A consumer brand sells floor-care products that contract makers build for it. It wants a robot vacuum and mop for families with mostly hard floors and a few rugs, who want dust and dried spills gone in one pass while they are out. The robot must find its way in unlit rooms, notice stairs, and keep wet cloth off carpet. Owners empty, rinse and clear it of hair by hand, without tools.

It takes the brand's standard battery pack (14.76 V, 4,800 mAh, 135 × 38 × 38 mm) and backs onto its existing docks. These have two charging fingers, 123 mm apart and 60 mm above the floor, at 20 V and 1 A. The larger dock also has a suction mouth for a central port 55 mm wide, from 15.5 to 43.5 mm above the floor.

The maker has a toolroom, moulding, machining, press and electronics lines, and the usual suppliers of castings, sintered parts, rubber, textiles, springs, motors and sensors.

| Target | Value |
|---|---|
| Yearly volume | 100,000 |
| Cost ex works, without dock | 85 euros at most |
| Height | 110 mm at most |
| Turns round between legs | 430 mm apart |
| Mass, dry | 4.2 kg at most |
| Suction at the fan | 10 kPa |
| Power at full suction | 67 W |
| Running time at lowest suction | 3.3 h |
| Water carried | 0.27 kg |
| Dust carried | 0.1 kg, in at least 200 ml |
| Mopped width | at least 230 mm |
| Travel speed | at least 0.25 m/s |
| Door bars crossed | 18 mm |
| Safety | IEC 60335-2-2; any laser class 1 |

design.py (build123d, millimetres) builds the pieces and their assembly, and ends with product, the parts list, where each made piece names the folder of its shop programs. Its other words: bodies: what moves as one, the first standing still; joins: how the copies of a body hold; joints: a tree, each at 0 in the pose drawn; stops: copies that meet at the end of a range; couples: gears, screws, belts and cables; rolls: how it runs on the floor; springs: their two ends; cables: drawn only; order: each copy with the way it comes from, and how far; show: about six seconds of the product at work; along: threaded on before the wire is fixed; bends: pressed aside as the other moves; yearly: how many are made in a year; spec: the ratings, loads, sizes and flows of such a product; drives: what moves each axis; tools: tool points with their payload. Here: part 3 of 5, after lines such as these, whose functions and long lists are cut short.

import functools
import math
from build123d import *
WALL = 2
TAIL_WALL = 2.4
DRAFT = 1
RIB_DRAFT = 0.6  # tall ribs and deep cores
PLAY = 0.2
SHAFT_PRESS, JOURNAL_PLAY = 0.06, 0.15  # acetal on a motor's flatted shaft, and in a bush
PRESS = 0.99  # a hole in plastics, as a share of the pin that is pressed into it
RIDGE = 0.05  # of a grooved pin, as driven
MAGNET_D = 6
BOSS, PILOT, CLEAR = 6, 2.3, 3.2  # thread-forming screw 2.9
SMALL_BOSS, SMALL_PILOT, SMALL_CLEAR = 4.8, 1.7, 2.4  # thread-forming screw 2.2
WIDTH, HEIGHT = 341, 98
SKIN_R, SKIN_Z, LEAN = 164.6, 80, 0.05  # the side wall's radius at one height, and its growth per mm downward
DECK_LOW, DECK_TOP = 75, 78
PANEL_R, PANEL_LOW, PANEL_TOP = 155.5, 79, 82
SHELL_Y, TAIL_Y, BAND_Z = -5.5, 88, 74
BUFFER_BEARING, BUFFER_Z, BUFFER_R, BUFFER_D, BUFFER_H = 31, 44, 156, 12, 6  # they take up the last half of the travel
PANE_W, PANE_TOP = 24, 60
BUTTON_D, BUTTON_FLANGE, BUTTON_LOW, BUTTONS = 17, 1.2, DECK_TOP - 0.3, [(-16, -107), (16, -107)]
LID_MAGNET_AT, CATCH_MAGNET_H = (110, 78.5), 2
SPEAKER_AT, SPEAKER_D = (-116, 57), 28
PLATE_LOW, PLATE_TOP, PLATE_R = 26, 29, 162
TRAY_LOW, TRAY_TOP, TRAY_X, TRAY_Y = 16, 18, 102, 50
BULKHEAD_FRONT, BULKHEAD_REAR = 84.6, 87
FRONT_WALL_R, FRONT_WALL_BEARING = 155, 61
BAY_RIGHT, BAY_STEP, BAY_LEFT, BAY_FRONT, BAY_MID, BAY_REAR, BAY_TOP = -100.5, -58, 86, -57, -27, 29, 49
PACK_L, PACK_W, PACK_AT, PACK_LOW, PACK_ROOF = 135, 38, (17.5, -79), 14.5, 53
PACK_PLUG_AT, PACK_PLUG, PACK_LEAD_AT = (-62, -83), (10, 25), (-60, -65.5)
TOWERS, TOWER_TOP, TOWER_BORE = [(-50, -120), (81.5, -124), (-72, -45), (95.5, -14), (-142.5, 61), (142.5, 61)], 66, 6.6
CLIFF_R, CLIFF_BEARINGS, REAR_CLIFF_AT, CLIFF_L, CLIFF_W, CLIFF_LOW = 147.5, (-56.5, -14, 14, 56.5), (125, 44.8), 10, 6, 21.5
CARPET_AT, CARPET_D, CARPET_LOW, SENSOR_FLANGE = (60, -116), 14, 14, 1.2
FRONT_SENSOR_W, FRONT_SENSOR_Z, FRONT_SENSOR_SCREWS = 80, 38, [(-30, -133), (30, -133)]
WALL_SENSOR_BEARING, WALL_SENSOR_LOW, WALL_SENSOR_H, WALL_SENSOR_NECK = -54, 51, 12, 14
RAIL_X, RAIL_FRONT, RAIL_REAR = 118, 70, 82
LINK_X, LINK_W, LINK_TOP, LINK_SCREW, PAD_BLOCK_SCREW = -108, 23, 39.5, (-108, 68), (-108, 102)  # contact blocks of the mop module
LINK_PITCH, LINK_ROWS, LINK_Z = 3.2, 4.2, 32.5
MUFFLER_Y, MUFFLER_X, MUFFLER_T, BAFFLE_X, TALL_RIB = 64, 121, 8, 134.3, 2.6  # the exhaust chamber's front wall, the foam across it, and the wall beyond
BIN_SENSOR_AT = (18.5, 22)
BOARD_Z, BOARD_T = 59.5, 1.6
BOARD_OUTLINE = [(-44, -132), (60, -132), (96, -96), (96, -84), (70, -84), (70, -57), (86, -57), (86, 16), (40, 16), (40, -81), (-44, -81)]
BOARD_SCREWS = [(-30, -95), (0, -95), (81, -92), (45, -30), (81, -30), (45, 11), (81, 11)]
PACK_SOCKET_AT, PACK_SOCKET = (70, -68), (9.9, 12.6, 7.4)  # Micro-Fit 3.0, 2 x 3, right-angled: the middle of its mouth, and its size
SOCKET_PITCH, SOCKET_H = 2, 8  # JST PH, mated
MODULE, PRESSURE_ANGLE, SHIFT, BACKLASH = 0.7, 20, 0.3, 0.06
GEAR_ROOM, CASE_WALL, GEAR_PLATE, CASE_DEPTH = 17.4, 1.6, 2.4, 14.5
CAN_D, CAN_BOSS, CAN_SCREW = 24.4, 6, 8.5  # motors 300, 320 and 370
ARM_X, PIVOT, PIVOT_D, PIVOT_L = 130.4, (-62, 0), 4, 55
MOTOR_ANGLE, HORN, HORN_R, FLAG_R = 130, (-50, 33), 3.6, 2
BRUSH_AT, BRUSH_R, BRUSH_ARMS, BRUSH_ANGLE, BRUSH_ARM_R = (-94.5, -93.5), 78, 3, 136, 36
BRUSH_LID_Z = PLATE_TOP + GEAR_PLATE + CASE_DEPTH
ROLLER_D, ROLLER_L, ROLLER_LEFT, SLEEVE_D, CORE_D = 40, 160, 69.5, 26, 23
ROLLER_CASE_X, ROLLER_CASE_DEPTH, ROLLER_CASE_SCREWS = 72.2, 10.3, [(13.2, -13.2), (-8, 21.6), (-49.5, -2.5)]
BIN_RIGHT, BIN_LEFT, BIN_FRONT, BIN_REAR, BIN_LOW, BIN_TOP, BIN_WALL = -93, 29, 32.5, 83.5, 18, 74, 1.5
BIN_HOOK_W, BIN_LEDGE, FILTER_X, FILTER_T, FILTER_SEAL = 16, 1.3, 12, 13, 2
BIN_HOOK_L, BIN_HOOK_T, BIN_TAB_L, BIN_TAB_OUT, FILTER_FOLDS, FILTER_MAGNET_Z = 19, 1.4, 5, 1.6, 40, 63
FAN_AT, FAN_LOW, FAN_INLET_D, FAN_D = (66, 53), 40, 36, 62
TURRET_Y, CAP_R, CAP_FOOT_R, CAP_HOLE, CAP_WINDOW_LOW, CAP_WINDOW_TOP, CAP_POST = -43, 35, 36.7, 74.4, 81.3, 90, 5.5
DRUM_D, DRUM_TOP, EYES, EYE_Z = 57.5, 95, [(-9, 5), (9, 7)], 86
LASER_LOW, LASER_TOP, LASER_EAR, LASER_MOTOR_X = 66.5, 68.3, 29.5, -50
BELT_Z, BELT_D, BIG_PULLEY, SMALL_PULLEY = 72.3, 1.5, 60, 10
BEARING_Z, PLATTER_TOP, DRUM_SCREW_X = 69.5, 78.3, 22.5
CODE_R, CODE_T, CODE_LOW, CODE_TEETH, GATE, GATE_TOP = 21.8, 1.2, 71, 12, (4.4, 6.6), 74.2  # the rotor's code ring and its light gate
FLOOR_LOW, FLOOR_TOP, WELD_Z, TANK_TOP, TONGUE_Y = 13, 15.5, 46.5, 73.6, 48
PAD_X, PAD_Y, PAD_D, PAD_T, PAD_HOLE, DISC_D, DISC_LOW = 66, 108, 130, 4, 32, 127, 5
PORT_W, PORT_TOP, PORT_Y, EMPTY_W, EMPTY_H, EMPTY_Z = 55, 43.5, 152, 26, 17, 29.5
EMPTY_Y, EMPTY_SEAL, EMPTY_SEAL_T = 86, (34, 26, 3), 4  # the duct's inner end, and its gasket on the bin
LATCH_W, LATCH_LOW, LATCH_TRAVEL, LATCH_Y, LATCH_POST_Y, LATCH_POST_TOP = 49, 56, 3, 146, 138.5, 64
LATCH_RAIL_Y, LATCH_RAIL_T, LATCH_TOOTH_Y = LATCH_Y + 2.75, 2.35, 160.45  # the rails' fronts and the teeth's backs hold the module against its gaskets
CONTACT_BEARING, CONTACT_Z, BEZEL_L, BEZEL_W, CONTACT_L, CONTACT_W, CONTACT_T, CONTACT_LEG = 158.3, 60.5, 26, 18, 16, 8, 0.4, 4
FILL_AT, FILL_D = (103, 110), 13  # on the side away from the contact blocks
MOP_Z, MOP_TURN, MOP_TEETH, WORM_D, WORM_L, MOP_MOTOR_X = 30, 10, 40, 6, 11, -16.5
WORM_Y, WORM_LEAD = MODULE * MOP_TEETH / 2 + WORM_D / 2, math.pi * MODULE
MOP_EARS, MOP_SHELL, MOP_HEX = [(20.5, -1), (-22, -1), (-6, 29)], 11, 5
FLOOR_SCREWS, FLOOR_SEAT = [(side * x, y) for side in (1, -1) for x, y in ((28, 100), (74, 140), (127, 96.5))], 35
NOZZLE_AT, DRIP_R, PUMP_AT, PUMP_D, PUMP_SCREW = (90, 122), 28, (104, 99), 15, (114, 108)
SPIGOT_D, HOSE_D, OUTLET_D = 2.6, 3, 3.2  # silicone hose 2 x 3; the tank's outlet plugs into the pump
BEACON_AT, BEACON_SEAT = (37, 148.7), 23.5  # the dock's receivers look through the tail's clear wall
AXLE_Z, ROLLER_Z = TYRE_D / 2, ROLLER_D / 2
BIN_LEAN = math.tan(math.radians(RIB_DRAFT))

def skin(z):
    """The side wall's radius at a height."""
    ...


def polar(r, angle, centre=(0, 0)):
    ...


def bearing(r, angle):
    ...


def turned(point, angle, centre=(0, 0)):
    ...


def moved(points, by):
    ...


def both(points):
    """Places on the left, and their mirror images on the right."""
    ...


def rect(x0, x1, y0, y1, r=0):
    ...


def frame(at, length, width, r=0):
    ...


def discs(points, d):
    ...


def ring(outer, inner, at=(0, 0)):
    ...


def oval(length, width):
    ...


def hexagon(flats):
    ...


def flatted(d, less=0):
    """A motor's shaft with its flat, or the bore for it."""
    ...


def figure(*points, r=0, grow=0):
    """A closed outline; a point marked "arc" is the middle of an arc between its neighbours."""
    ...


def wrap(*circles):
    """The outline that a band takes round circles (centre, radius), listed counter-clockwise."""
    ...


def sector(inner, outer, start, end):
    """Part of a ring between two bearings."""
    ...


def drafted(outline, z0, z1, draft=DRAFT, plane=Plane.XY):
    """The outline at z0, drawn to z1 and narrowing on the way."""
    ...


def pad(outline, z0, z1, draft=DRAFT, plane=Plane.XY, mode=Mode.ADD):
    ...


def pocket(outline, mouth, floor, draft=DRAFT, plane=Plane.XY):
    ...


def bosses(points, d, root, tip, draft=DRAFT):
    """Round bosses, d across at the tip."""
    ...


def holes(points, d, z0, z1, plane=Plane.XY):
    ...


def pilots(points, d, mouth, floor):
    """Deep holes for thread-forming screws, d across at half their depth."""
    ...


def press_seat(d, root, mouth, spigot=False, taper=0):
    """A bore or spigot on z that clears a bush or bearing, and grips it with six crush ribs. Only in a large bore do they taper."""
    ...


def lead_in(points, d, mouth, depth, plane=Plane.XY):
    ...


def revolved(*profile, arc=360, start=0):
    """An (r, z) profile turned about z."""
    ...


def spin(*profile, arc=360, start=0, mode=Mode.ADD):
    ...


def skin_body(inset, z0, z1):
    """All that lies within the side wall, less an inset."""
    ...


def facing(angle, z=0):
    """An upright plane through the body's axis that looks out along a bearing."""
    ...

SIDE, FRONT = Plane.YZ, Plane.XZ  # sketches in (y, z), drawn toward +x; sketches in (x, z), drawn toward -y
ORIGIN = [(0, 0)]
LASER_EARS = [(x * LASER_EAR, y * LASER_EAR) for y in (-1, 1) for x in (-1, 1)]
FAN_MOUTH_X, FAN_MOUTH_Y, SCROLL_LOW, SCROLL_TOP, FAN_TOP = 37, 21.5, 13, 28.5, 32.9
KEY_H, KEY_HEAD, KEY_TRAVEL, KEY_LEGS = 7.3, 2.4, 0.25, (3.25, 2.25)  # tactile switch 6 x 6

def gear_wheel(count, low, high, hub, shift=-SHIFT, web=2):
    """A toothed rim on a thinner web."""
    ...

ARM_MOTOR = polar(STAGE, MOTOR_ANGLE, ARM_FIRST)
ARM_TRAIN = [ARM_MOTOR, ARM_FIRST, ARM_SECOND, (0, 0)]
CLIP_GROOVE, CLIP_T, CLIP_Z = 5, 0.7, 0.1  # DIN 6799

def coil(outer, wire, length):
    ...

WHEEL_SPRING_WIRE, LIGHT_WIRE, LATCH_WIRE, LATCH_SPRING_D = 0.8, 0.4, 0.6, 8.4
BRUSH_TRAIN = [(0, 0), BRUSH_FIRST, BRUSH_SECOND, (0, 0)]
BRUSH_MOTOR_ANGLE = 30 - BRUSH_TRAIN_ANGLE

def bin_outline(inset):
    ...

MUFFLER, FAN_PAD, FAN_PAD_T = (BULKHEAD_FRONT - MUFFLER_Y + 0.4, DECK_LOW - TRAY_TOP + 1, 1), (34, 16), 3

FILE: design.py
def make_exhaust_foam():
    """Coarse and open-celled; it stands across the exhaust chamber, squeezed on all four edges, with six times the area of the fan's mouth."""
    with BuildPart() as foam:
        pad(frame((0, 0), *MUFFLER), 0, MUFFLER_T, 0)
    return foam.part


def make_fan_pad():
    with BuildPart() as foam:
        pad(ring(*FAN_PAD), 0, FAN_PAD_T, 0)
    return foam.part


# ---------------------------------------------------------------- Laser turret
def cap_r(z):
    return CAP_R + (CAP_WINDOW_TOP - z) * 0.13


CAP_WINDOWS, GATE_AT = (60, 180, 300), bearing(CODE_R, 0)


def cap_window():
    """Opens outward on all sides; drawn straight ahead."""
    half = 60 - math.degrees(CAP_POST / 2 / CAP_R)
    slot = revolved((31, CAP_WINDOW_LOW + 0.2), (39, CAP_WINDOW_LOW - 0.2), (39, CAP_WINDOW_TOP + 0.2), (31, CAP_WINDOW_TOP - 0.2), arc=2 * half, start=-90 - half)
    return slot.fillet(3.8, [edge for edge in slot.edges().filter_by(GeomType.LINE) if abs(edge.tangent_at().Z) < 0.5])


def belt_gap():
    return drafted(rect(-CAP_FOOT_R - 3, -20, -21, 21), LASER_TOP, BELT_Z + 2.5, 3)


def make_turret_cap():
    thick, low, window = 1.7, LASER_TOP, cap_window()
    with BuildPart() as cap:
        spin((0, HEIGHT), (CAP_R - 2.9, HEIGHT), (CAP_R - 1.2, HEIGHT - 0.7, "arc"), (CAP_R - 0.4, HEIGHT - 2.4), (CAP_R, CAP_WINDOW_TOP + 0.5), (cap_r(PANEL_LOW), PANEL_LOW), (CAP_FOOT_R, low), (CAP_FOOT_R - thick, low),
             (cap_r(PANEL_LOW) - thick, PANEL_LOW), (CAP_R - thick, CAP_WINDOW_TOP + 0.5), (CAP_R - thick - 0.4, HEIGHT - WALL - 0.6), (CAP_R - thick - 1, HEIGHT - WALL), (0, HEIGHT - WALL), start=-90)
        for at in LASER_EARS:
            pad(wrap((at, 4), ((at[0] * 0.9, at[1] * 0.9), 4.5)) - discs(ORIGIN, 2 * CAP_FOOT_R - 2), low, low + WALL, 0)
        holes(LASER_EARS, CLEAR, low, low + WALL)
        add(belt_gap(), mode=Mode.SUBTRACT)
        # three windows with round ends, between slim posts; one post stands dead ahead
        add([window.rotate(Axis.Z, angle) for angle in CAP_WINDOWS], mode=Mode.SUBTRACT)
    return cap.part


def make_laser_base():
    motor = (LASER_MOTOR_X, 0)
    with BuildPart() as base:
        pad(wrap(((0, 0), CAP_FOOT_R), (motor, 14)) + discs(LASER_EARS, 8) + [wrap((at, 4), ((at[0] * 0.8, at[1] * 0.8), 5)) for at in LASER_EARS], LASER_LOW, LASER_TOP, 0)
        pad(discs(ORIGIN, 22.6), LASER_TOP, BEARING_Z, 3)
        press_seat(20, BEARING_Z, BEARING_Z + 6.5, spigot=True)
        pocket(discs(ORIGIN, 16.1), BEARING_Z + 1.5, BEARING_Z + 6.5, -DRAFT)  # seat of the fixed coil
        pocket(discs(ORIGIN, 14.6), LASER_LOW, BEARING_Z + 1.5)
        holes([motor], CAN_BOSS + 0.1, LASER_LOW, LASER_TOP)
        holes([polar(CAN_SCREW, turn, motor) for turn in (90, 270)], 2.2, LASER_LOW, LASER_TOP)
        holes(LASER_EARS, CLEAR, LASER_LOW, LASER_TOP)
        pocket(frame(GATE_AT, GATE[0] + PLAY, GATE[1] + PLAY), LASER_LOW, LASER_TOP, 0)
    return base.part


DRUM_SCREWS = both([(DRUM_SCREW_X, 0)])
DRUM_LOW, DRUM_WALL, EYE_EAR_T = BELT_Z + 1, 1.4, 1.2


def make_laser_platter():
    seat, inner, low, web = (BIG_PULLEY - BELT_D) / 2, DRUM_D / 2 - DRUM_WALL - 0.25, BEARING_Z + 0.3, BEARING_Z + 7
    with BuildPart() as platter:
        spin((14.6, web), (15.6, web), (15.6, low), (17.9, low), (18.1, web), (inner - 1.6, web), (inner - 1.4, BELT_Z - 0.8), (seat - 1.6, BELT_Z - 0.8), (seat - 1.5, low), (seat + 1.8, low), (seat + 1.8, low + 1), (seat + 0.02, BELT_Z - 0.9),
             (seat - 0.02, DRUM_LOW), (inner, DRUM_LOW), (inner - 0.1, PLATTER_TOP), (14.6, PLATTER_TOP))
        press_seat(32, web, low, taper=0.7)
        holes(DRUM_SCREWS, SMALL_CLEAR, web, PLATTER_TOP)
        # code ring: the light gate counts its teeth; the first is half as wide, and marks the zero
        pitch = 360 / CODE_TEETH
        code = [sector(CODE_R - CODE_T / 2, CODE_R + CODE_T / 2, pitch * (k + 0.25), pitch * (k + (0.75 if k else 0.5))) for k in range(CODE_TEETH)]
        pad(Sketch() + code, web, CODE_LOW)
    return platter.part


def make_laser_drum():
    r = DRUM_D / 2
    with BuildPart() as drum:
        spin((0, DRUM_TOP), (r - 1.2, DRUM_TOP), (r - 0.2, DRUM_TOP - 1), (r + 0.1, DRUM_LOW + 1.3), (r + 2.3, DRUM_LOW + 1.3), (r + 2.3, DRUM_LOW + 0.3), (r + 0.5, DRUM_LOW), (r - DRUM_WALL, DRUM_LOW), (r - DRUM_WALL - 0.25, DRUM_TOP - DRUM_WALL), (0, DRUM_TOP - DRUM_WALL), start=-90)
        bosses(DRUM_SCREWS, SMALL_BOSS, DRUM_TOP - DRUM_WALL, PLATTER_TOP + EYE_EAR_T, RIB_DRAFT)
        pilots(DRUM_SCREWS, SMALL_PILOT, PLATTER_TOP + EYE_EAR_T, DRUM_TOP - DRUM_WALL - 0.5)
        for x, d in EYES:
            holes([(x, EYE_Z)], d, -20, -DRUM_D, FRONT)
    return drum.part


PULLEY_L, PULLEY_FLANGE, PULLEY_GROOVE = 4.2, 11, 2.2


def make_laser_pulley():
    half = [((SMALL_PULLEY - BELT_D) / 2, 0.6), (PULLEY_FLANGE / 2, PULLEY_GROOVE / 2), (PULLEY_FLANGE / 2, PULLEY_L / 2), (3.8, PULLEY_L / 2), (3.3, 1), (2.4, 1), (2.2, PULLEY_L / 2), (0, PULLEY_L / 2)]
    with BuildPart() as pulley:
        spin(*half, *[(r, -z) for r, z in reversed(half)], start=45)
        pocket(flatted(2, SHAFT_PRESS), -PULLEY_L, PULLEY_L, 0)
    return pulley.part


# ---------------------------------------------------------------- Mop module: tank above, drives below
MOP_PLACES = [Location((PAD_X, PAD_Y, MOP_Z), (0, 0, -MOP_TURN)), Location((-PAD_X, PAD_Y, MOP_Z), (0, 0, MOP_TURN)) * Location((0, 0, 0), (0, 180, 0))]
MOP_SCREWS = both(moved([turned(at, -MOP_TURN) for at in MOP_EARS], (PAD_X, PAD_Y)))
ROOF_Z = WELD_Z - TAIL_WALL
OUTLET_TIP, NOZZLE_TIP = ROOF_Z - 7.5, FLOOR_TOP + 5
CONTACT_PLANES = [Plane(facing(side * CONTACT_BEARING, CONTACT_Z).offset(skin(CONTACT_Z) - 1).location * Location((0, 0, 0), (-math.degrees(math.atan(LEAN)), 0, 0))) for side in (1, -1)]
BEZEL_FLARE = 180 - CONTACT_BEARING + 2  # the seats draw along y
CHIMNEYS = [bearing(skin(WELD_Z) - 6.5, side * CONTACT_BEARING) for side in (1, -1)]


def tail_body(inset, z0, z1):
    """The round tail behind the bulkhead, less an inset."""
    front = TAIL_Y + inset + (z0 - FLOOR_TOP) * BIN_LEAN
    return skin_body(inset, z0, z1) & drafted(rect(-140 + inset, 140 - inset, front, WIDTH), z0, z1, RIB_DRAFT)[0]


def housing_notches():
    """Open at the foot: both ends of the emptying duct, and the contact block."""
    return [*drafted(frame((0, TAIL_Y), EMPTY_W + 4.8, 6), FLOOR_TOP, EMPTY_Z + EMPTY_H / 2 + 1.9, RIB_DRAFT),
            *drafted(rect(-PORT_W / 2 - 0.45, PORT_W / 2 + 0.45, 160, 170), FLOOR_TOP, PORT_TOP + 0.1, RIB_DRAFT),
            *drafted(frame((LINK_X, TAIL_Y), LINK_W + 0.6, 6), FLOOR_TOP, LINK_TOP + 0.1, RIB_DRAFT)]


def make_mop_housing():
    with BuildPart() as housing:
        add(tail_body(0, FLOOR_TOP, WELD_Z))
        add(tail_body(TAIL_WALL, FLOOR_TOP, ROOF_Z), mode=Mode.SUBTRACT)
        add(tail_body(TAIL_WALL + 0.15, WELD_Z, WELD_Z + 1.2) - tail_body(TAIL_WALL + 1.4, WELD_Z, WELD_Z + 1.2) - drafted(discs(CHIMNEYS, 36), WELD_Z, WELD_Z + 2, 0))  # locates the tank for its weld
        pad(rect(-EMPTY_SEAL[0] / 2 - 0.8, EMPTY_SEAL[0] / 2 + 0.8, EMPTY_Y, TAIL_Y + 1), FLOOR_TOP, EMPTY_Z + EMPTY_SEAL[1] / 2 + 0.5, RIB_DRAFT)  # backs the emptying gasket
        add(housing_notches(), mode=Mode.SUBTRACT)
        bosses(FLOOR_SCREWS, BOSS, ROOF_Z, FLOOR_SEAT)
        holes(FLOOR_SCREWS, PILOT, FLOOR_SEAT, ROOF_Z)
        # the outlet finds the seal in the pump's top as the housing comes down
        bosses([PUMP_AT], OUTLET_D, ROOF_Z, OUTLET_TIP + 1, RIB_DRAFT)
        pad(discs([PUMP_AT], OUTLET_D), OUTLET_TIP + 1, OUTLET_TIP, 15)
        holes([PUMP_AT], 1.3, OUTLET_TIP, WELD_Z)
        holes(CHIMNEYS, 4, ROOF_Z, WELD_Z)
    return housing.part


def latch_pocket(grow):
    half = LATCH_W / 2 + 0.3
    return rect(-half - grow, half + grow, LATCH_POST_Y - 7.5 - grow, WIDTH) + rect(-half - 2.4 - grow, half + 2.4 + grow, LATCH_Y + 2.7 - grow, LATCH_Y + 5.3 + grow)


def fill_recess(grow):
    """For the plug's flange, and a finger nail beside it."""
    return wrap((FILL_AT, FILL_D / 2 + 3.5 + grow), ((FILL_AT[0] - 11, FILL_AT[1]), 6 + grow))


def make_tank():
    seat, ceiling = LATCH_LOW - LATCH_TRAVEL, TANK_TOP - TAIL_WALL
    with BuildPart() as tank:
        add(tail_body(0, WELD_Z, TANK_TOP))
        add(tail_body(-0.3, WELD_Z, WELD_Z + 1) & drafted(rect(-WIDTH, WIDTH, TAIL_Y + 1, WIDTH), WELD_Z, WELD_Z + 1, 0)[0])  # the bead of the weld
        for plane in CONTACT_PLANES:
            pocket(oval(BEZEL_L + 0.1, BEZEL_W + 0.1), 0, 2, -BEZEL_FLARE, plane)
            pocket(oval(BEZEL_L - 4, BEZEL_W - 4), 0, -2.5, BEZEL_FLARE, plane)
        water = tail_body(TAIL_WALL, WELD_Z, ceiling) - drafted(latch_pocket(WALL), seat - WALL, TANK_TOP, -RIB_DRAFT) - drafted(fill_recess(1.7), ceiling - 1.8, TANK_TOP, -DRAFT)
        # a dry chimney behind each contact takes its lead down
        for side in (1, -1):
            room = lambda grow: rect(-14 - grow, 14 + grow, -170, -skin(WELD_Z) + 9.5 + grow).rotate(Axis.Z, side * CONTACT_BEARING)
            water -= drafted(room(1.5), WELD_Z, TANK_TOP, -RIB_DRAFT)[0] - drafted(room(0), WELD_Z, TANK_TOP, RIB_DRAFT)[0]
        add(water, mode=Mode.SUBTRACT)
        pocket(latch_pocket(0), seat, TANK_TOP, -RIB_DRAFT)
        bosses([(0, LATCH_POST_Y)], BOSS, seat, LATCH_POST_TOP, RIB_DRAFT)
        pilots([(0, LATCH_POST_Y)], PILOT, LATCH_POST_TOP, seat + 0.5)
        pocket(fill_recess(0), TANK_TOP, TANK_TOP - 2.2)
        holes([FILL_AT], FILL_D, WELD_Z, TANK_TOP)
    return tank.part


def make_fill_plug():
    r = FILL_D / 2
    with BuildPart() as plug:
        spin((0.5, 2), (r + 3, 2), (r + 3, 0), (r + 0.3, 0), (r + 0.3, -2.1), (r + 0.7, -2.6), (r - 0.4, -4.5), (r - 1.6, -4.5), (r - 1.6, 0.4), (0.5, 0.4))  # the bore lets air in
    return plug.part


def make_latch():
    half, top, tail = LATCH_W / 2, TANK_TOP, [(0, LATCH_POST_Y)]
    face = lambda inset: skin_body(inset, LATCH_LOW, top)
    with BuildPart() as latch:
        add(face(0) & drafted(rect(-half, half, LATCH_Y, WIDTH) + rect(-half - 2.4, half + 2.4, LATCH_RAIL_Y, LATCH_RAIL_Y + LATCH_RAIL_T), LATCH_LOW, top, RIB_DRAFT)[0])
        pad(rect(-6.4, 6.4, LATCH_POST_Y, LATCH_Y + 1), LATCH_LOW, LATCH_LOW + WALL, 0)
        pad(discs(tail, 12.6), LATCH_LOW, LATCH_POST_TOP)
        for side in (1, -1):  # teeth that catch behind the top shell's band, with a ramp toward the nose
            add(drafted(figure((154, top), (LATCH_TOOTH_Y, top), (LATCH_TOOTH_Y - 0.1, BAND_Z + 2.4), (159, BAND_Z + 2.4)), -half, half, 0, SIDE)[0] & drafted(rect(side * 18.5, side * 22.5, 150, 165), top, BAND_Z + 3)[0])
        pocket(rect(-16, 16, LATCH_Y + WALL, WIDTH), top, LATCH_LOW + 5)  # for the fingers
        hollow = drafted(rect(-half + WALL, half - WALL, LATCH_Y + WALL, WIDTH), LATCH_LOW, top - WALL)[0] - drafted(rect(-17.8, 17.8, LATCH_Y, WIDTH), LATCH_LOW + 3, top, -DRAFT)[0]
        add(hollow & face(WALL), mode=Mode.SUBTRACT)
        pocket(discs(tail, LATCH_SPRING_D + 1), LATCH_LOW, LATCH_POST_TOP - WALL)
        holes(tail, BOSS + 0.6, LATCH_LOW, LATCH_POST_TOP)
    return latch.part


LATCH_SPRING_L = LATCH_POST_TOP - WALL - LATCH_LOW + LATCH_TRAVEL


def make_latch_spring():
    return coil(LATCH_SPRING_D, LATCH_WIRE, LATCH_SPRING_L)


BEZEL_T, CONTACT_BEND, CONTACT_DROP = 1.2, 0.4, 6


def make_contact_bezel():
    leg = CONTACT_W / 2 + CONTACT_BEND + CONTACT_T / 2
    with BuildPart() as bezel:
        pad(oval(BEZEL_L, BEZEL_W), 0, BEZEL_T, 8)
        pad(oval(BEZEL_L - 4.2, BEZEL_W - 4.2), 0, -1, BEZEL_FLARE)
        for side in (1, -1):
            pocket(frame((0, side * (leg - 0.4)), CONTACT_LEG + 0.1, CONTACT_T + 0.9), -1, BEZEL_T, 0)
    return bezel.part


def make_charging_contact():
    half, t, r = CONTACT_W / 2, CONTACT_T, CONTACT_BEND
    with BuildPart() as contact:
        pad(oval(CONTACT_L, CONTACT_W), 0, t, 0)
        for side in (1, -1):
            leg = [(half, 0), (*polar(r, 45, (half, -r)), "arc"), (half + r, -r), (half + r, -CONTACT_DROP), (half + r + t, -CONTACT_DROP), (half + r + t, -r), (*polar(r + t, 45, (half, -r)), "arc"), (half, t)]
            pad(figure(*[(side * y, *rest) for y, *rest in leg]), -CONTACT_LEG / 2, CONTACT_LEG / 2, 0, SIDE)
    return contact.part


def make_emptying_duct():
    mouth = lambda inset: rect(-PORT_W / 2 + inset, PORT_W / 2 - inset, FLOOR_TOP + inset, PORT_TOP - inset, 3.4 - inset)
    tube = lambda grow: frame((0, EMPTY_Z), EMPTY_W + 2 * grow, EMPTY_H + 2 * grow, 2 + grow)
    with BuildPart() as duct:
        pad(mouth(0), -170, -PORT_Y, 0.52, FRONT)
        pad(tube(2.4), -PORT_Y, -EMPTY_Y, RIB_DRAFT, FRONT)
        pocket(mouth(1.8), -170, -PORT_Y - 1.8, 2, FRONT)
        pocket(tube(0.7), -PORT_Y - 1.8, -EMPTY_Y, RIB_DRAFT, FRONT)
        add(skin_body(0, FLOOR_LOW, WELD_Z), mode=Mode.INTERSECT)
    return duct.part


def make_mop_floor():
    pads, nozzles = both([(PAD_X, PAD_Y)]), both([NOZZLE_AT])
    with BuildPart() as floor:
        tail = discs(ORIGIN, 2 * skin(FLOOR_TOP)) & rect(-140, 140, TAIL_Y, WIDTH)
        pad(tail + rect(-RAIL_X, RAIL_X, TONGUE_Y, TAIL_Y + 25, 20), FLOOR_LOW, FLOOR_TOP, 0)
        # a lip inside the housing's wall, and the sill under the duct
        for side in (1, -1):
            pad(sector(skin(FLOOR_TOP) - TAIL_WALL - 1.5, skin(FLOOR_TOP) - TAIL_WALL - 0.25, side * 126, side * 168), FLOOR_TOP, FLOOR_TOP + 1.5, 0)
        pad(rect(-EMPTY_W / 2 - 2, EMPTY_W / 2 + 2, EMPTY_Y, EMPTY_Y + TAIL_WALL), FLOOR_TOP, EMPTY_Z - EMPTY_H / 2 - 1.8)
        bosses(FLOOR_SCREWS, TOWER_BORE + 3.2, FLOOR_TOP, FLOOR_SEAT, RIB_DRAFT)
        pocket(discs(FLOOR_SCREWS, TOWER_BORE), FLOOR_SEAT - WALL, FLOOR_LOW, -RIB_DRAFT)
        holes(FLOOR_SCREWS, CLEAR, FLOOR_LOW, FLOOR_SEAT)
        bosses(MOP_SCREWS, BOSS, FLOOR_TOP, MOP_Z - WALL, RIB_DRAFT)
        pilots(MOP_SCREWS, PILOT, MOP_Z - WALL, FLOOR_TOP + 2)
        bosses([PUMP_SCREW, PAD_BLOCK_SCREW], BOSS, FLOOR_TOP, FLOOR_TOP + 8)
        holes([PUMP_SCREW, PAD_BLOCK_SCREW], PILOT, FLOOR_TOP + 8, FLOOR_TOP - 0.5)
        pad(ring(PUMP_D, PUMP_D - 2.9, PUMP_AT), FLOOR_TOP, FLOOR_TOP + 3)  # centres the pump under the tank's outlet
        bosses(both([BEACON_AT]), SMALL_BOSS, FLOOR_TOP, BEACON_SEAT)
        holes(both([BEACON_AT]), SMALL_PILOT, BEACON_SEAT, FLOOR_TOP + 2)
        holes(pads, 10.6, FLOOR_LOW, FLOOR_TOP)
        for at in pads:  # holds the felt seal
            pad(ring(18.8, 16.2, at), FLOOR_TOP, FLOOR_TOP + 2.5)
        bosses(nozzles, SPIGOT_D, FLOOR_TOP, NOZZLE_TIP)  # each stretches its hose by a third
        holes(nozzles, 0.8, FLOOR_LOW, NOZZLE_TIP)
        holes(nozzles, 1.4, FLOOR_LOW, FLOOR_TOP - 1)
    return floor.part


MOP_MOTOR_L, MOP_MOTOR_D, MOP_MOTOR_FLATS, MOP_BUSH = 30.8, 24.2, 18.3, 5
WORM_TIP, WORM_ROOT, WORM_NECK, WORM_START, WORM_JOURNAL, WORM_BORE = WORM_D + 2 * MODULE, WORM_D - 2.5 * MODULE, 4.2, -14, 3.005, 2.28
WORM_SHOULDER, WORM_END, WORM_BEARING_D = 8.5, 11.5, 7  # a ball bearing 683 between them takes the thrust
WORM_GAP = WORM_LEAD / 2 + 0.17  # at the pitch line; wide, so that the wheel's teeth can be straight


def motor_tail_notch():
    return drafted(frame((MOP_MOTOR_X - MOP_MOTOR_L, WORM_Y), 6, 20), 0, -4.4, 3)


def make_mop_shell_a():
    """Half of a greased worm gearbox, split through the worm's axis."""
    wheel, back, flats = MODULE * (MOP_TEETH / 2 + 1) + 0.7, MOP_MOTOR_X - MOP_MOTOR_L, MOP_MOTOR_FLATS / 2
    room = lambda grow: (discs(ORIGIN, 2 * (wheel + grow)) + rect(MOP_MOTOR_X + 1.6 - grow, WORM_L / 2 + 1.5 + (grow and 6.6), 6, WORM_Y + 5.6 + grow)
                         + rect(back - 0.1 - grow, MOP_MOTOR_X + 0.1 + grow, WORM_Y - MOP_MOTOR_D / 2 - 0.2 - grow, WORM_Y + MOP_MOTOR_D / 2 + 0.2 + grow))
    with BuildPart() as shell:
        pad(room(CASE_WALL), 0, -MOP_SHELL, RIB_DRAFT)
        pad(discs(MOP_EARS[:1], 8.4) + [wrap((at, 4.2), (root, 5)) for at, root in zip(MOP_EARS[1:], ((-14, 4), (-6, WORM_Y + 4)))], 0, -WALL, 0)
        pocket(room(0), 0, -flats, RIB_DRAFT)
        pocket(rect(WORM_L / 2 + 3.6, WORM_L / 2 + 10, 14.6, WORM_Y + 9), -MOP_SHELL, -WORM_BEARING_D / 2 - CASE_WALL)
        pocket(rect(back + 4, MOP_MOTOR_X - 4, WORM_Y - 7, WORM_Y + 7, 2), -flats, -MOP_SHELL, 0)  # the motor cools through this
        bosses(ORIGIN, 17, -flats, -MOP_BUSH)
        press_seat(14, -2 * MOP_BUSH, -MOP_BUSH)
        holes(ORIGIN, 10.6, 0, -MOP_SHELL)
        # half seats: the motor's boss, its tail and leads, and the worm's bearing, with room for its inner ring
        for d, x0, x1 in ((8.05, MOP_MOTOR_X - 1, MOP_MOTOR_X + 3), (WORM_BEARING_D, WORM_SHOULDER - 0.1, WORM_END), (WORM_NECK + 1.2, 0, WORM_END + 0.5)):
            holes([(WORM_Y, 0)], d, x0, x1, SIDE)
        add(motor_tail_notch(), mode=Mode.SUBTRACT)
        holes(MOP_EARS, CLEAR, 0, -WALL)
    return shell.part


def make_mop_shell_b():
    with BuildPart() as shell:
        mirror(make_mop_shell_a(), about=Plane.XY)
    return shell.part


STEM_TOP, MAGNET_H, MOP_SHOULDER = 2, 4, 12.8


def make_mop_gear():
    with BuildPart() as gear:
        gear_wheel(MOP_TEETH, -2, 2, MOP_SHOULDER, 0)
        for side in (1, -1):  # thrust shoulder and journal
            pad(discs(ORIGIN, MOP_SHOULDER), side * 2, side * (MOP_BUSH - PLAY))
            pad(discs(ORIGIN, 10 - JOURNAL_PLAY), side * (MOP_BUSH - PLAY), side * MOP_SHELL, RIB_DRAFT)
        pocket(hexagon(MOP_HEX + JOURNAL_PLAY), STEM_TOP, -MOP_SHELL, -RIB_DRAFT)
        lead_in(ORIGIN, MOP_HEX + 0.7, -MOP_SHELL, 0.7)
        holes(ORIGIN, MAGNET_D - 0.1, STEM_TOP, STEM_TOP + MAGNET_H)
        pocket(discs(ORIGIN, MAGNET_D + 0.6), MOP_SHELL, STEM_TOP + MAGNET_H)
    return gear.part


def make_worm():
    """Right-handed, one start; z runs from the motor."""
    half, slope = WORM_L / 2, math.tan(math.radians(PRESSURE_ANGLE))
    width = lambda r: WORM_GAP / 2 + (r - WORM_D / 2) * slope
    root, over = WORM_ROOT / 2, WORM_TIP / 2 + 0.2
    turn = Solid.sweep(figure((root, -width(root)), (over, -width(over)), (over, width(over)), (root, width(root))).face().moved(Plane.XZ.location), Wire([Edge.make_helix(WORM_LEAD, WORM_LEAD / 2, WORM_D / 2)]), is_frenet=True)
    with BuildPart() as worm:
        spin((WORM_BORE / 2, WORM_START), (WORM_NECK / 2, WORM_START), (WORM_NECK / 2, -half), (WORM_TIP / 2, -half), (WORM_TIP / 2, half), (WORM_NECK / 2, half), (WORM_NECK / 2, WORM_SHOULDER),
             (WORM_JOURNAL / 2, WORM_SHOULDER), (WORM_JOURNAL / 2, WORM_END - 0.3), (WORM_JOURNAL / 2 - 0.3, WORM_END), (0, WORM_END), (0, WORM_START + 9.2), (WORM_BORE / 2, WORM_START + 8.5), start=90)
        for k in range(-7, 7):
            add(turn.rotate(Axis.Z, 180 * k).moved(Location((0, 0, k * WORM_LEAD / 2))), mode=Mode.SUBTRACT, clean=False)
    return worm.part


DISC_TOP, DISC_HUB, DISC_STEM_LOW = DISC_LOW + 1.8, MOP_Z - MOP_SHELL - 0.3, 4


def make_mop_disc():
    r, cap = DISC_D / 2, PAD_HOLE / 2 - 1
    with BuildPart() as disc:
        spin((0, 1.5), (cap - 0.5, 1.5), (cap, DISC_LOW), (r, DISC_LOW), (r - 0.02, DISC_LOW + 1.2), (r - 0.6, DISC_LOW + 3.6), (r - 2, DISC_LOW + 3.6), (r - 2.2, DISC_TOP), (DRIP_R + 5.3, DISC_TOP), (DRIP_R + 5.2, FLOOR_LOW - 1.5), (DRIP_R + 4.1, FLOOR_LOW - 1.5),
             (DRIP_R + 4, DISC_TOP), (DRIP_R - 4, DISC_TOP), (DRIP_R - 4.1, FLOOR_LOW - 1.5), (DRIP_R - 5.2, FLOOR_LOW - 1.5), (DRIP_R - 5.3, DISC_TOP), (cap - 1.7, DISC_TOP), (cap - 2, 3.3), (4.9, 3.3), (4.7, DISC_HUB - 0.8), (3.9, DISC_HUB), (0, DISC_HUB), start=15)
        for k in range(6):
            pad((rect(4.2, DRIP_R - 4.6, -0.6, 0.6) + rect(DRIP_R + 4.6, r - 1.6, -0.6, 0.6)).rotate(Axis.Z, 60 * k), DISC_TOP, DISC_TOP + 1.6, 0)
            pad(rect(4.2, cap - 1.2, -0.6, 0.6).rotate(Axis.Z, 60 * k), DISC_TOP, 3.3, -DRAFT)
        holes([polar(DRIP_R, 60 * k + 30) for k in range(6)], 3, DISC_LOW, DISC_TOP)
        pocket(hexagon(MOP_HEX), DISC_HUB, DISC_STEM_LOW, 0)
    return disc.part


MOP_STEM_L = MOP_Z + STEM_TOP - DISC_STEM_LOW


def make_mop_stem():
    with BuildPart() as stem:
        pad(hexagon(MOP_HEX), 0, MOP_STEM_L, 0)
    return stem.part


def make_mop_pad():
    with BuildPart() as cloth:
        pad(ring(PAD_D, PAD_HOLE), 0, PAD_T, 0)
    return cloth.part


FELT_D, FELT_BORE, FELT_T = 16, 7.2, 3


def make_felt_seal():
    with BuildPart() as felt:
        pad(ring(FELT_D, FELT_BORE), 0, FELT_T, 0)
    return felt.part


# ---------------------------------------------------------------- Main board
def make_main_board():
    with BuildPart() as board:
        pad(figure(*BOARD_OUTLINE, r=2), 0, BOARD_T, 0)
        holes(BOARD_SCREWS, 2.7, 0, BOARD_T)
        holes([(PACK_SOCKET_AT[0] - 4.6, PACK_SOCKET_AT[1])], 3, 0, BOARD_T)  # for the header's peg
        holes([(x + a, y + b) for x, y in BUTTONS for a, b in both([(KEY_LEGS[0], KEY_LEGS[1]), (KEY_LEGS[0], -KEY_LEGS[1])])], 1, 0, BOARD_T)
    return board.part


# ---------------------------------------------------------------- Bought parts unless the comment says otherwise
SCREW_HEADS = {2.9: (5.5, 2.4), 2.2: (4.2, 1.8), 3: (5.6, 2.4), 2.5: (5, 2.1), 2: (4, 1.6)}


def make_screw(d, length):
    """Pan head with a cross recess; the sizes 2.2 and 2.9 form their own thread."""
    head, high = SCREW_HEADS[d]
    tip, point = (0.1 * d, 0.8 * d) if d in (2.2, 2.9) else (0.38 * d, 0.12 * d)
    with BuildPart() as screw:
        spin((0, -length), (tip, -length), (d / 2, point - length), (d / 2, 0), (head / 2, 0), (head / 2, 0.5 * high), (0.32 * head, high), (0, high))
        pocket(frame((0, 0), 0.5 * head, 0.6) + frame((0, 0), 0.6, 0.5 * head), high, 0.45 * high, 0)
    return screw.part


def make_dowel(d, length):
    with BuildPart() as dowel:
        pad(discs(ORIGIN, d), 0, length, 0)
        chamfer(dowel.edges().filter_by(GeomType.CIRCLE), d / 10)
    return dowel.part


def make_grooved_pin(d, length, grooved):
    """Three grooves at the far end throw up the ridges that grip a plain hole."""
    ridge = 0.07 * d
    with BuildPart() as pin:
        add(make_dowel(d, length))
        pad(discs([polar(d / 2 + RIDGE - ridge, 120 * k + side * 17) for k in range(3) for side in (1, -1)], 2 * ridge), length - grooved, length - d / 10, 0)
        for k in range(3):
            pocket(figure((0.36 * d, 0), (0.6 * d, -0.2 * d), (0.6 * d, 0.2 * d)).rotate(Axis.Z, 120 * k), length - grooved, length, 0)
    return pin.part


def make_ring(outer, bore, length, edge=0):
    """A bush, a washer or a bearing's ring."""
    with BuildPart() as sleeve:
        pad(ring(outer, bore), 0, length, 0)
        if edge:
            chamfer(sleeve.edges().filter_by(GeomType.CIRCLE), edge)
    return sleeve.part


def make_axle_clip():
    with BuildPart() as clip:
        pad(ring(11, CLIP_GROOVE) - figure((0, -2.05), (2, -2.05), (6, -2.9), (6, 2.9), (2, 2.05), (0, 2.05)) - (ring(8, 4) & frame((-2.4, 0), 3, 10) - frame((0, 0), 12, 2.4)), 0, CLIP_T, 0)
    return clip.part


def make_magnet(height):
    with BuildPart() as magnet:
        pad(discs(ORIGIN, MAGNET_D), 0, height, 0)
        chamfer(magnet.edges().filter_by(GeomType.CIRCLE), 0.15)
    return magnet.part

def make_motor(d, length, boss, boss_h, shaft, tabs, thread=0, screw_r=CAN_SCREW, flats=0, encoder=False):
    """The front lies on z = 0, the can below it."""
    section = lambda inset: discs(ORIGIN, d - inset) & frame((0, 0), 2 * d, (flats or 2 * d) - inset)
    with BuildPart() as motor:
        pad(section(0), 0, 3 - length, 0)
        fillet(motor.edges().group_by(Axis.Z)[-1], 0.8)
        pad(section(1), 3 - length, -length, 0)
        pad(discs(ORIGIN, boss), 0, boss_h, 0)
        holes(ORIGIN, shaft + 0.04, boss_h, -4)
        if encoder:  # a Hall board, and the magnet disc under its hood
            pad(discs(ORIGIN, d - 2), -length, -length - 1.2, 0)
            pad(discs(ORIGIN, 14), -length, -length - tabs, 0)
            pad(frame((-9, 0), 3, 12), -length, -length - tabs + 1, 0)
        else:
            pad(discs(ORIGIN, boss), -length, -length - tabs / 2, 0)
            for at in both([(d / 3, 0)]):
                pad(frame(at, 0.4, 2.6), -length, -length - tabs, 0)
        if thread:
            holes(both([(screw_r, 0)]), thread, 0, -3.5)
    return motor.part


def make_motor_shaft(d, length, flat=0):
    with BuildPart() as shaft:
        pad(discs(ORIGIN, d), -3.9, length, 0)
        chamfer(shaft.edges().group_by(Axis.Z)[-1], 0.2)
        if flat:
            pocket(rect(d / 4, d, -d, d), length, length - flat - 0.1, 0)
    return shaft.part


def make_fan():
    """The inlet's end lies on z = 0; the mouth looks along +x."""
    scroll = lambda inset: discs(ORIGIN, FAN_D - 2 * inset) + rect(0, FAN_MOUTH_X + inset, FAN_MOUTH_Y - 9 + inset, FAN_MOUTH_Y + 9 - inset)
    with BuildPart() as fan:
        pad(discs(ORIGIN, FAN_INLET_D), 0, SCROLL_LOW, 0)
        pad(scroll(0), SCROLL_LOW, SCROLL_TOP, 0)
        pad(discs(ORIGIN, 42), SCROLL_TOP, FAN_TOP, 5)  # motor and driver
        pocket(scroll(1.5), SCROLL_LOW + 1.5, SCROLL_TOP - 1.5, 0)
        holes(ORIGIN, FAN_INLET_D - 6, 0, SCROLL_LOW + 2)
        holes(ORIGIN, 4.06, SCROLL_LOW, FAN_TOP - 1)
    return fan.part


def make_impeller():
    low, top = SCROLL_LOW + 2.2, SCROLL_TOP - 2.2
    blade = figure(polar(11, 0), (*polar(18, 26), "arc"), polar(26, 44), polar(26, 46.5), (*polar(17.6, 29), "arc"), polar(10.6, 5))
    with BuildPart() as impeller:
        spin((0, low + 3), (3, low + 3), (9, top - 1.2), (26.2, top - 1.2), (26.2, top), (2, top), (2, FAN_TOP - 1.1), (0, FAN_TOP - 1.1))
        for k in range(9):
            pad(blade.rotate(Axis.Z, 40 * k), low, top - 1.2, 0)
    return impeller.part


def filter_block(inset, margin=0):
    """The room between the bin's walls and floor, less an inset."""
    low = BIN_LOW + BIN_WALL + inset
    return drafted(bin_outline(BIN_WALL + inset), BIN_TOP, low, RIB_DRAFT)[0] & drafted(rect(FILTER_X + margin, FILTER_X + FILTER_T - margin, 0, WIDTH), low, BIN_TOP, 0)[0]


FILTER_MAGNET_Y = BIN_FRONT + BIN_WALL + 0.7 * FILTER_SEAL + 0.2


def make_filter():
    """Close pleats in a frame that follows the bin's walls."""
    x0, x1, low, front, rear = FILTER_X, FILTER_X + FILTER_T, BIN_LOW + BIN_WALL, BIN_FRONT + 6, BIN_REAR - 5
    folds = [(x0 + 1 + (FILTER_T - 3.4) * (k % 2), front - 0.3 + (rear - front + 0.6) * k / FILTER_FOLDS) for k in range(FILTER_FOLDS + 1)]
    with BuildPart() as cartridge:
        add(filter_block(0.7 * FILTER_SEAL))
        pocket(rect(front, rear, low + 3, BIN_TOP - 2, 1), x0, x1, 0, SIDE)
        pad(figure(*folds, *[(x + 2.2, y) for x, y in reversed(folds)]), low + 2.5, BIN_TOP - 1.5, 0)
        for k in (1, 2):
            pad(frame(((front + rear) / 2, low + k * (BIN_TOP - low) / 3), rear - front + 1, 1.2), x0, x0 + 0.8, 0, SIDE)
        holes([(BIN_SENSOR_AT[0], FILTER_MAGNET_Z)], MAGNET_D + 0.1, -BIN_FRONT, -FILTER_MAGNET_Y - CATCH_MAGNET_H, FRONT)
    return cartridge.part


def make_filter_edge():
    """Foam round the frame's sides and foot, squeezed by three tenths."""
    with BuildPart() as foam:
        add(filter_block(-0.3 * FILTER_SEAL, 1))
        add(filter_block(0.7 * FILTER_SEAL), mode=Mode.SUBTRACT)
    return foam.part


def make_battery_plug():
    """Both halves of a Micro-Fit 2 x 3, latched."""
    with BuildPart() as plug:
        pad(frame((0, 0), *PACK_PLUG), 0, 8, 0)
        pad(frame((0, 0), 3.4, 12), 8, 11, 0)
    return plug.part


def make_battery():
    """Eight 18650 cells and their guard board, in a sleeve."""
    with BuildPart() as pack:
        pad(frame((0, PACK_W / 2), PACK_W, PACK_W, 9), -PACK_L / 2, PACK_L / 2, 0, SIDE)
        chamfer(pack.faces().filter_by(Axis.X).edges(), 1)
    return pack.part


def make_socket(ways):
    """A JST PH header with its keyed plug in it."""
    length = SOCKET_PITCH * (ways + 1) - 0.1
    with BuildPart() as socket:
        pad(frame((0, 0), length, 4.5), 0, SOCKET_H - 2, 0)
        pad(frame((0, 0), length - 1.2, 3.4), SOCKET_H - 2, SOCKET_H, 0)
        pocket(frame((0, -2.25), length - 4, 1), SOCKET_H - 2, 2, 0)
    return socket.part


def make_pack_socket():
    """A right-angled Micro-Fit header, whose mouth lies on x = 0, with its latched plug."""
    depth, width, height = PACK_SOCKET
    with BuildPart() as socket:
        pad(rect(-depth, 0, -width / 2, width / 2), 0, height, 0)
        pad(rect(0, 7.7, -4.9, 4.9), 0.2, height - 0.2, 0)
        pad(rect(-4, 7, -1.7, 1.7), height - 0.2, height + 2.8, 0)
    return socket.part


def make_key_switch():
    with BuildPart() as body:
        pad(frame((0, 0), 6, 6), 0, 3.5, 0)
        holes(ORIGIN, 3.7, 3.5, 2.2)
        for at in both([(KEY_LEGS[0], KEY_LEGS[1]), (KEY_LEGS[0], -KEY_LEGS[1])]):
            pad(frame(at, 0.6, 0.7), 1.3, -3.5, 0)
    return body.part


def make_key_plunger():
    with BuildPart() as plunger:
        pad(discs(ORIGIN, 3.5), 2.7, 4.3, 0)
        pad(frame((0, 0), KEY_HEAD, KEY_HEAD), 4.3, KEY_H, 0)
    return plunger.part


ROCKER_PIVOT, ROCKER_TILT = 1, 10


def make_power_switch():
    with BuildPart() as housing:
        pad(frame((0, 0), 21, 15, 1), 0, 2, 0)
        pad(frame((0, 0), 18.9, 12.7), 0, -12.5, 0)
        for side in (1, -1):  # snap wedges
            pad(figure((side * 9.4, -0.8), (side * 10.15, -2.9), (side * 9.4, -8.1)), -2.8, 2.8, 0, FRONT)
        pocket(frame((0, 0), 16.9, 11.3), 2, -4.6, 0)
        holes([(0, ROCKER_PIVOT)], 1.3, -6.1, 6.1, FRONT)
        for x in (0, 7):
            pad(frame((x, 0), 0.8, 4.8), -12.5, -20, 0)
    return housing.part


def make_power_rocker():
    r, top = 8.3, ROCKER_PIVOT + 1.3
    rise = top + r * math.tan(math.radians(ROCKER_TILT))
    section = discs([(0, ROCKER_PIVOT)], 2 * r) & figure(*[turned(point, ROCKER_TILT, (0, ROCKER_PIVOT)) for point in ((0, top), (-r, rise), (-r, -1), (r, -1), (r, rise))])
    with BuildPart() as rocker:
        pad(section, -5.5, 5.5, 0, FRONT)
        pad(discs([(0, ROCKER_PIVOT)], 1.2), -6.05, 6.05, 0, FRONT)
    return rocker.part


def make_speaker():
    with BuildPart() as speaker:
        spin((0, -5), (6.75, -5), (6.75, -3.1), (11.4, -3.1), (11.7, -1.1), (SPEAKER_D / 2, -1.1), (SPEAKER_D / 2, 0), (12, 0), (12, -0.5), (4.9, -1.8), (2.5, -0.9, "arc"), (0, -0.6))
        pad(frame((0, -8.9), 5, 3.6), -3.1, -3.7, 0)
    return speaker.part


def snap_wedges(width, catch, length):
    """Two sprung wedges on the sides of a snap-in part."""
    for side in (1, -1):
        pad(figure((side * (width / 2 - 0.2), catch), (side * (width / 2 + 0.45), catch), (side * (width / 2 - 0.2), catch + length)), -1.5, 1.5, 0, FRONT)


def make_beam_switch():
    """Snaps into a 2 mm wall, whose top lies on z = 0; the slot runs along y."""
    with BuildPart() as switch:
        pad(frame((0, 0), 12, 8), 0, 1.2, 0)
        pad(frame((0, 0), 9.6, 6), 0, -9, 0)
        snap_wedges(9.6, -WALL - 0.05, -2.5)
        pocket(frame((0, 0), 3.6, 8), -9, -3, 0)
    return switch.part


def make_light_gate():
    """Snaps into the laser base from below; the code ring runs through its slot."""
    with BuildPart() as gate:
        pad(frame((0, 0), GATE[0] + 3, GATE[1] + 2), LASER_LOW, LASER_LOW - SENSOR_FLANGE, 0)
        pad(frame((0, 0), *GATE), LASER_LOW, GATE_TOP, 0)
        snap_wedges(GATE[0], LASER_TOP + 0.05, 1.6)
        pocket(frame((0, 0), GATE[1], CODE_T + 1.2), GATE_TOP, CODE_LOW - 0.7, 0)
    return gate.part


def make_cliff_sensor():
    with BuildPart() as sensor:
        pad(frame((0, 0), CLIFF_L + 2, CLIFF_W + 2), PLATE_TOP, PLATE_TOP + SENSOR_FLANGE, 0)
        pad(frame((0, 0), CLIFF_L, CLIFF_W), PLATE_TOP, CLIFF_LOW, 0)
        snap_wedges(CLIFF_L, PLATE_LOW - 0.05, -2.5)
        pad(discs(both([(2.4, 0)]), 4), CLIFF_LOW, CLIFF_LOW - 1.2, 20)  # emitter and receiver
    return sensor.part


def make_carpet_sensor():
    with BuildPart() as sensor:
        pad(discs(ORIGIN, CARPET_D + 3), PLATE_TOP, PLATE_TOP + SENSOR_FLANGE, 0)
        pad(discs(ORIGIN, CARPET_D), PLATE_TOP, CARPET_LOW + 2, 0)
        snap_wedges(CARPET_D - 0.1, PLATE_LOW - 0.05, -2.5)
        pad(discs(ORIGIN, CARPET_D - 2.4), CARPET_LOW + 2, CARPET_LOW - 1, 0)
    return sensor.part


def make_bin_sensor():
    """A Hall switch; its head faces the magnet in the filter, so that nothing runs without bin and filter."""
    seat, face = DECK_LOW - 11, BAY_REAR - BIN_SENSOR_AT[1]
    with BuildPart() as sensor:
        pad(rect(-4, 4, -3.5, face, 1), seat, seat + 1.6, 0)
        pad(rect(-3, 3, face - 3.5, face - 0.5), seat, FILTER_MAGNET_Z - 3, 0)
        holes(ORIGIN, SMALL_CLEAR, seat, seat + 1.6)
    return sensor.part


def make_beacon_receiver():
    """Looks aft out of its hood, for backing onto the dock."""
    with BuildPart() as receiver:
        pad(wrap(((0, 0), 3), ((0, 4.5), 3.4)), BEACON_SEAT, BEACON_SEAT + 1.6, 0)
        pad(rect(-3.5, 3.5, 3.4, 8.3), FLOOR_TOP, BEACON_SEAT + 9, 0)
        pad(discs([(0, BEACON_SEAT + 5)], 4.4), -8.3, -10, 20, FRONT)
        holes(ORIGIN, SMALL_CLEAR, BEACON_SEAT, BEACON_SEAT + 1.6)
    return receiver.part


def make_front_sensor():
    """A line laser, its receiver, and two eyes for the dock's beacon."""
    front, back, top = -149, -138, PANE_TOP
    with BuildPart() as sensor:
        pad(rect(-FRONT_SENSOR_W / 2, FRONT_SENSOR_W / 2, front, back, 2), FRONT_SENSOR_Z, top, 0)
        for x, y in FRONT_SENSOR_SCREWS:
            pad(wrap(((x, y), 4), ((x, back - 1), 4)), FRONT_SENSOR_Z, FRONT_SENSOR_Z + WALL, 0)
        holes(FRONT_SENSOR_SCREWS, CLEAR, FRONT_SENSOR_Z, FRONT_SENSOR_Z + WALL)
        pad(discs([(0, top - 5.5), (0, top - 16)], 8), -front, 5 - front, 0, FRONT)
        pad(discs(both([(32, top - 8)]), 6), -front, 2.5 - front, 20, FRONT)
    return sensor.part


def make_wall_sensor():
    """Drawn straight ahead; its neck slides into the front wall's notch."""
    low, top = WALL_SENSOR_LOW, WALL_SENSOR_LOW + WALL_SENSOR_H
    with BuildPart() as sensor:
        pad(rect(-10, 10, -FRONT_WALL_R + 2.6, -FRONT_WALL_R + 9.5), low, top, 0)
        pad(rect(-WALL_SENSOR_NECK / 2, WALL_SENSOR_NECK / 2, -FRONT_WALL_R, -FRONT_WALL_R + 3), low, top, 0)
        pad(rect(-10, 10, -FRONT_WALL_R - 2, -FRONT_WALL_R + 0.3), low, top, 0)
        pad(discs(both([(5, (low + top) / 2)]), 5), FRONT_WALL_R + 2, FRONT_WALL_R + 3, 20, FRONT)
    return sensor.part


def make_ranging_head():
    """Laser, line sensor and turning coil; its two eyes show in the drum."""
    with BuildPart() as head:
        pad(oval(2 * DRUM_SCREW_X + 7, 9) + rect(-16, 16, -19, 18, 5), PLATTER_TOP, PLATTER_TOP + EYE_EAR_T, 0)
        pad(rect(-15, 15, -8, 17, 2), PLATTER_TOP, DRUM_TOP - 4, 0)
        for x, d in EYES:
            pad(discs([(x, EYE_Z)], d + 0.6), -17, -23.6, 0, FRONT)
        pad(ring(16, 5), PLATTER_TOP, BEARING_Z + 7.1, 0)
        holes(DRUM_SCREWS, SMALL_CLEAR, PLATTER_TOP, DRUM_TOP)
    return head.part


def make_laser_belt():
    track = wrap(((0, 0), BIG_PULLEY / 2), ((LASER_MOTOR_X, 0), SMALL_PULLEY / 2)).face().outer_wire()
    with BuildPart() as belt:
        with BuildSketch(Plane(track @ 0, z_dir=track % 0)):
            Circle(BELT_D / 2)
        sweep(path=track)
    return belt.part


LINK_PINS = [(LINK_PITCH * (2 - k), LINK_Z + side * LINK_ROWS / 2) for side in (1, -1) for k in range(5)]  # above: tail rail twice, pump, left and right mop; below: 3.3 V, two receivers, ground, charge
LINK_BACK, LINK_FACE, LINK_REAR = BULKHEAD_FRONT - 8, TAIL_Y - 0.7, TAIL_Y + 6
LINK_PIN_D, LINK_TAIL, LINK_GAP = 2, 2, 1.45
LINK_BLADE_T, LINK_BLADE_L, LINK_BLADE_TIP = 0.6, 7.5, 0.5
FORK_NOSE, FORK_LEAF, FORK_ROOT, FORK_ROOM = 2.5, 0.25, 1.5, (2.6, 3.4)  # the noses' place from the blades' block; the room round each fork lets it follow its blade
LINK_SEAL, LINK_SEAL_HOLE, LINK_SEAL_T = (22, 13.4, 2), (15.6, 7, 1), 2


def make_spring_contacts():
    with BuildPart() as block:
        pad(rect(-LINK_W / 2 + 0.2, LINK_W / 2 - 0.2, LINK_BACK, LINK_FACE - LINK_GAP), TRAY_TOP, LINK_TOP, 0)
        pad(wrap(((0, LINK_SCREW[1]), 4), ((0, LINK_BACK), 5)), PLATE_LOW, PLATE_LOW + WALL, 0)
        holes([(0, LINK_SCREW[1])], CLEAR, PLATE_LOW, PLATE_TOP)
        for at in LINK_PINS:
            pocket(frame(at, LINK_PIN_D * PRESS, LINK_PIN_D * PRESS), -LINK_BACK, -LINK_BACK - FORK_ROOT, 0, FRONT)
            pocket(frame(at, *FORK_ROOM), -LINK_BACK - FORK_ROOT, -LINK_FACE, 0, FRONT)
            pocket(frame(at, FORK_ROOM[0] + PLAY, FORK_ROOM[1] + PLAY), LINK_GAP - LINK_FACE, LINK_GAP - LINK_FACE + PLAY / 2, 45, FRONT)  # lead-in
    return block.part


def make_link_fork():
    """Two leaves, drawn spread by their blade; z runs from the blades' block to the solder tail."""
    half, grip, length = LINK_PIN_D / 2, LINK_BLADE_T / 2, LINK_FACE - LINK_BACK
    inner = [(half - FORK_LEAF, length - FORK_ROOT), (grip, FORK_NOSE + 0.4), (grip, FORK_NOSE), (half - FORK_LEAF, FORK_NOSE - 0.7)]
    leaf = inner + [(x + FORK_LEAF, z) for x, z in reversed(inner)] + [(half, length)]
    with BuildPart() as fork:
        pad(figure(*leaf, *[(-x, z) for x, z in reversed(leaf)]), -half, half, 0, FRONT)
        pad(discs(ORIGIN, 1), length, length + LINK_TAIL, 0)
    return fork.part


def make_link_blade():
    """Stands upright; z runs from its block's face to the solder tail."""
    half, flank, length, lead = LINK_PIN_D / 2, LINK_BLADE_T / 2, LINK_REAR - LINK_FACE, LINK_BLADE_TIP - LINK_BLADE_L
    with BuildPart() as blade:
        spin((0, 0), (half, 0), (half, length), (0.5, length), (0.5, length + LINK_TAIL), (0, length + LINK_TAIL))
        pad(figure((flank, 0), (flank, lead), (0.1, -LINK_BLADE_L), (-0.1, -LINK_BLADE_L), (-flank, lead), (-flank, 0)), -half, half, 0, FRONT)
    return blade.part


def make_contact_pads():
    """Stands on the mop floor, so that motors, pump and receivers are wired before the housing closes."""
    with BuildPart() as block:
        pad(rect(-LINK_W / 2, LINK_W / 2, LINK_FACE, LINK_REAR), FLOOR_TOP, LINK_TOP, 0)
        pad(wrap(((0, PAD_BLOCK_SCREW[1]), 3.8), ((0, LINK_REAR), 5)), PUMP_EAR, PUMP_EAR + WALL, 0)
        holes([(0, PAD_BLOCK_SCREW[1])], CLEAR, PUMP_EAR, PUMP_EAR + WALL)
        holes(LINK_PINS, LINK_PIN_D * PRESS, -LINK_FACE, -LINK_REAR, FRONT)
    return block.part


def make_contact_gasket():
    """Keeps spilt water from the blades; squeezed by a good quarter between the two blocks."""
    with BuildPart() as gasket:
        pad(frame((0, 0), *LINK_SEAL) - frame((0, 0), *LINK_SEAL_HOLE), 0, LINK_SEAL_T, 0)
    return gasket.part


PUMP_TOP, PUMP_EAR, PUMP_SEAL_Z = 41, FLOOR_TOP + 8, 38.8
PUMP_PORTS = [(100, 33), (180, 33)]  # angle and height of an outlet for each pad


def make_pump():
    ear = (PUMP_SCREW[0] - PUMP_AT[0], PUMP_SCREW[1] - PUMP_AT[1])
    with BuildPart() as pump:
        pad(discs(ORIGIN, PUMP_D - 3), FLOOR_TOP, PUMP_EAR, 0)
        pad(discs(ORIGIN, PUMP_D), PUMP_EAR, PUMP_TOP, 0)
        pad(wrap(((0, 0), 6), (ear, 3.8)), PUMP_EAR, PUMP_EAR + WALL, 0)
        holes([ear], CLEAR, PUMP_EAR, PUMP_EAR + WALL)
        for angle, z in PUMP_PORTS:
            pad(discs(ORIGIN, SPIGOT_D), 5, PUMP_D / 2 + 3.5, 0, facing(angle + 90, z))
        holes(ORIGIN, OUTLET_D + 0.4, PUMP_TOP, OUTLET_TIP - 2.5)  # the inlet, with the gland of its O-ring
        holes(ORIGIN, OUTLET_D + 1.7, PUMP_SEAL_Z - 0.7, PUMP_SEAL_Z + 0.7)
        lead_in(ORIGIN, OUTLET_D + 0.4, PUMP_TOP, -1)
    return pump.part


def make_pump_seal():
    with BuildPart() as seal:
        Torus(2, 0.5)
    return seal.part


def make_buffer():
    with BuildPart() as buffer:
        pad(discs(ORIGIN, BUFFER_D), 0, BUFFER_H, 8)
        fillet(buffer.edges().group_by(Axis.Z)[-1], 1.5)
    return buffer.part


# ---------------------------------------------------------------- Places
def put(at, z=0, turn=0):
    return Location((*at, z), (0, 0, turn))


def down(points, z):
    """Screws that are driven along -z."""
    return [put(at, z) for at in points]


def up(points, z):
    return [put(at, z) * OVER for at in points]


def looking(at, x_dir, z_dir):
    return Location(Plane(at, x_dir, z_dir))


def motor_screws(at, angle, radius=CAN_SCREW):
    return [polar(radius, angle + turn, at) for turn in (0, 180)]


X, Y, Z, BELOW, AHEAD, RIGHT = (1, 0, 0), (0, 1, 0), (0, 0, 1), (0, 0, -1), (0, -1, 0), (-1, 0, 0)
HOME, OVER, SIDES = Location(), Location((0, 0, 0), (180, 0, 0)), (1, -1)
ARMS = [looking((side * ARM_X, 0, AXLE_Z), (0, side, 0), (side, 0, 0)) for side in SIDES]
BRUSH_BOX = put(BRUSH_AT, BRUSH_LID_Z) * OVER
TRAINS = [(ARMS[0], ARM_TRAIN, 0), (ARMS[1], [(-u, v) for u, v in ARM_TRAIN], 0), (BRUSH_BOX, BRUSH_TRAIN, -BRUSH_ANGLE)]
WHEEL_MOTORS = [arm * put((side * ARM_MOTOR[0], ARM_MOTOR[1]), -GEAR_PLATE, 90 + side * MOTOR_ANGLE) for arm, side in zip(ARMS, SIDES)]
BRUSH_MOTOR = BRUSH_BOX * put((0, 0), -GEAR_PLATE, BRUSH_MOTOR_ANGLE)
SIDE_BRUSH = put(BRUSH_AT, 0, BRUSH_ANGLE)
ROLLER_BOX, ROLLER = looking((ROLLER_CASE_X, 0, ROLLER_Z), Y, X), looking((ROLLER_LEFT - ROLLER_L, 0, ROLLER_Z), Y, X)
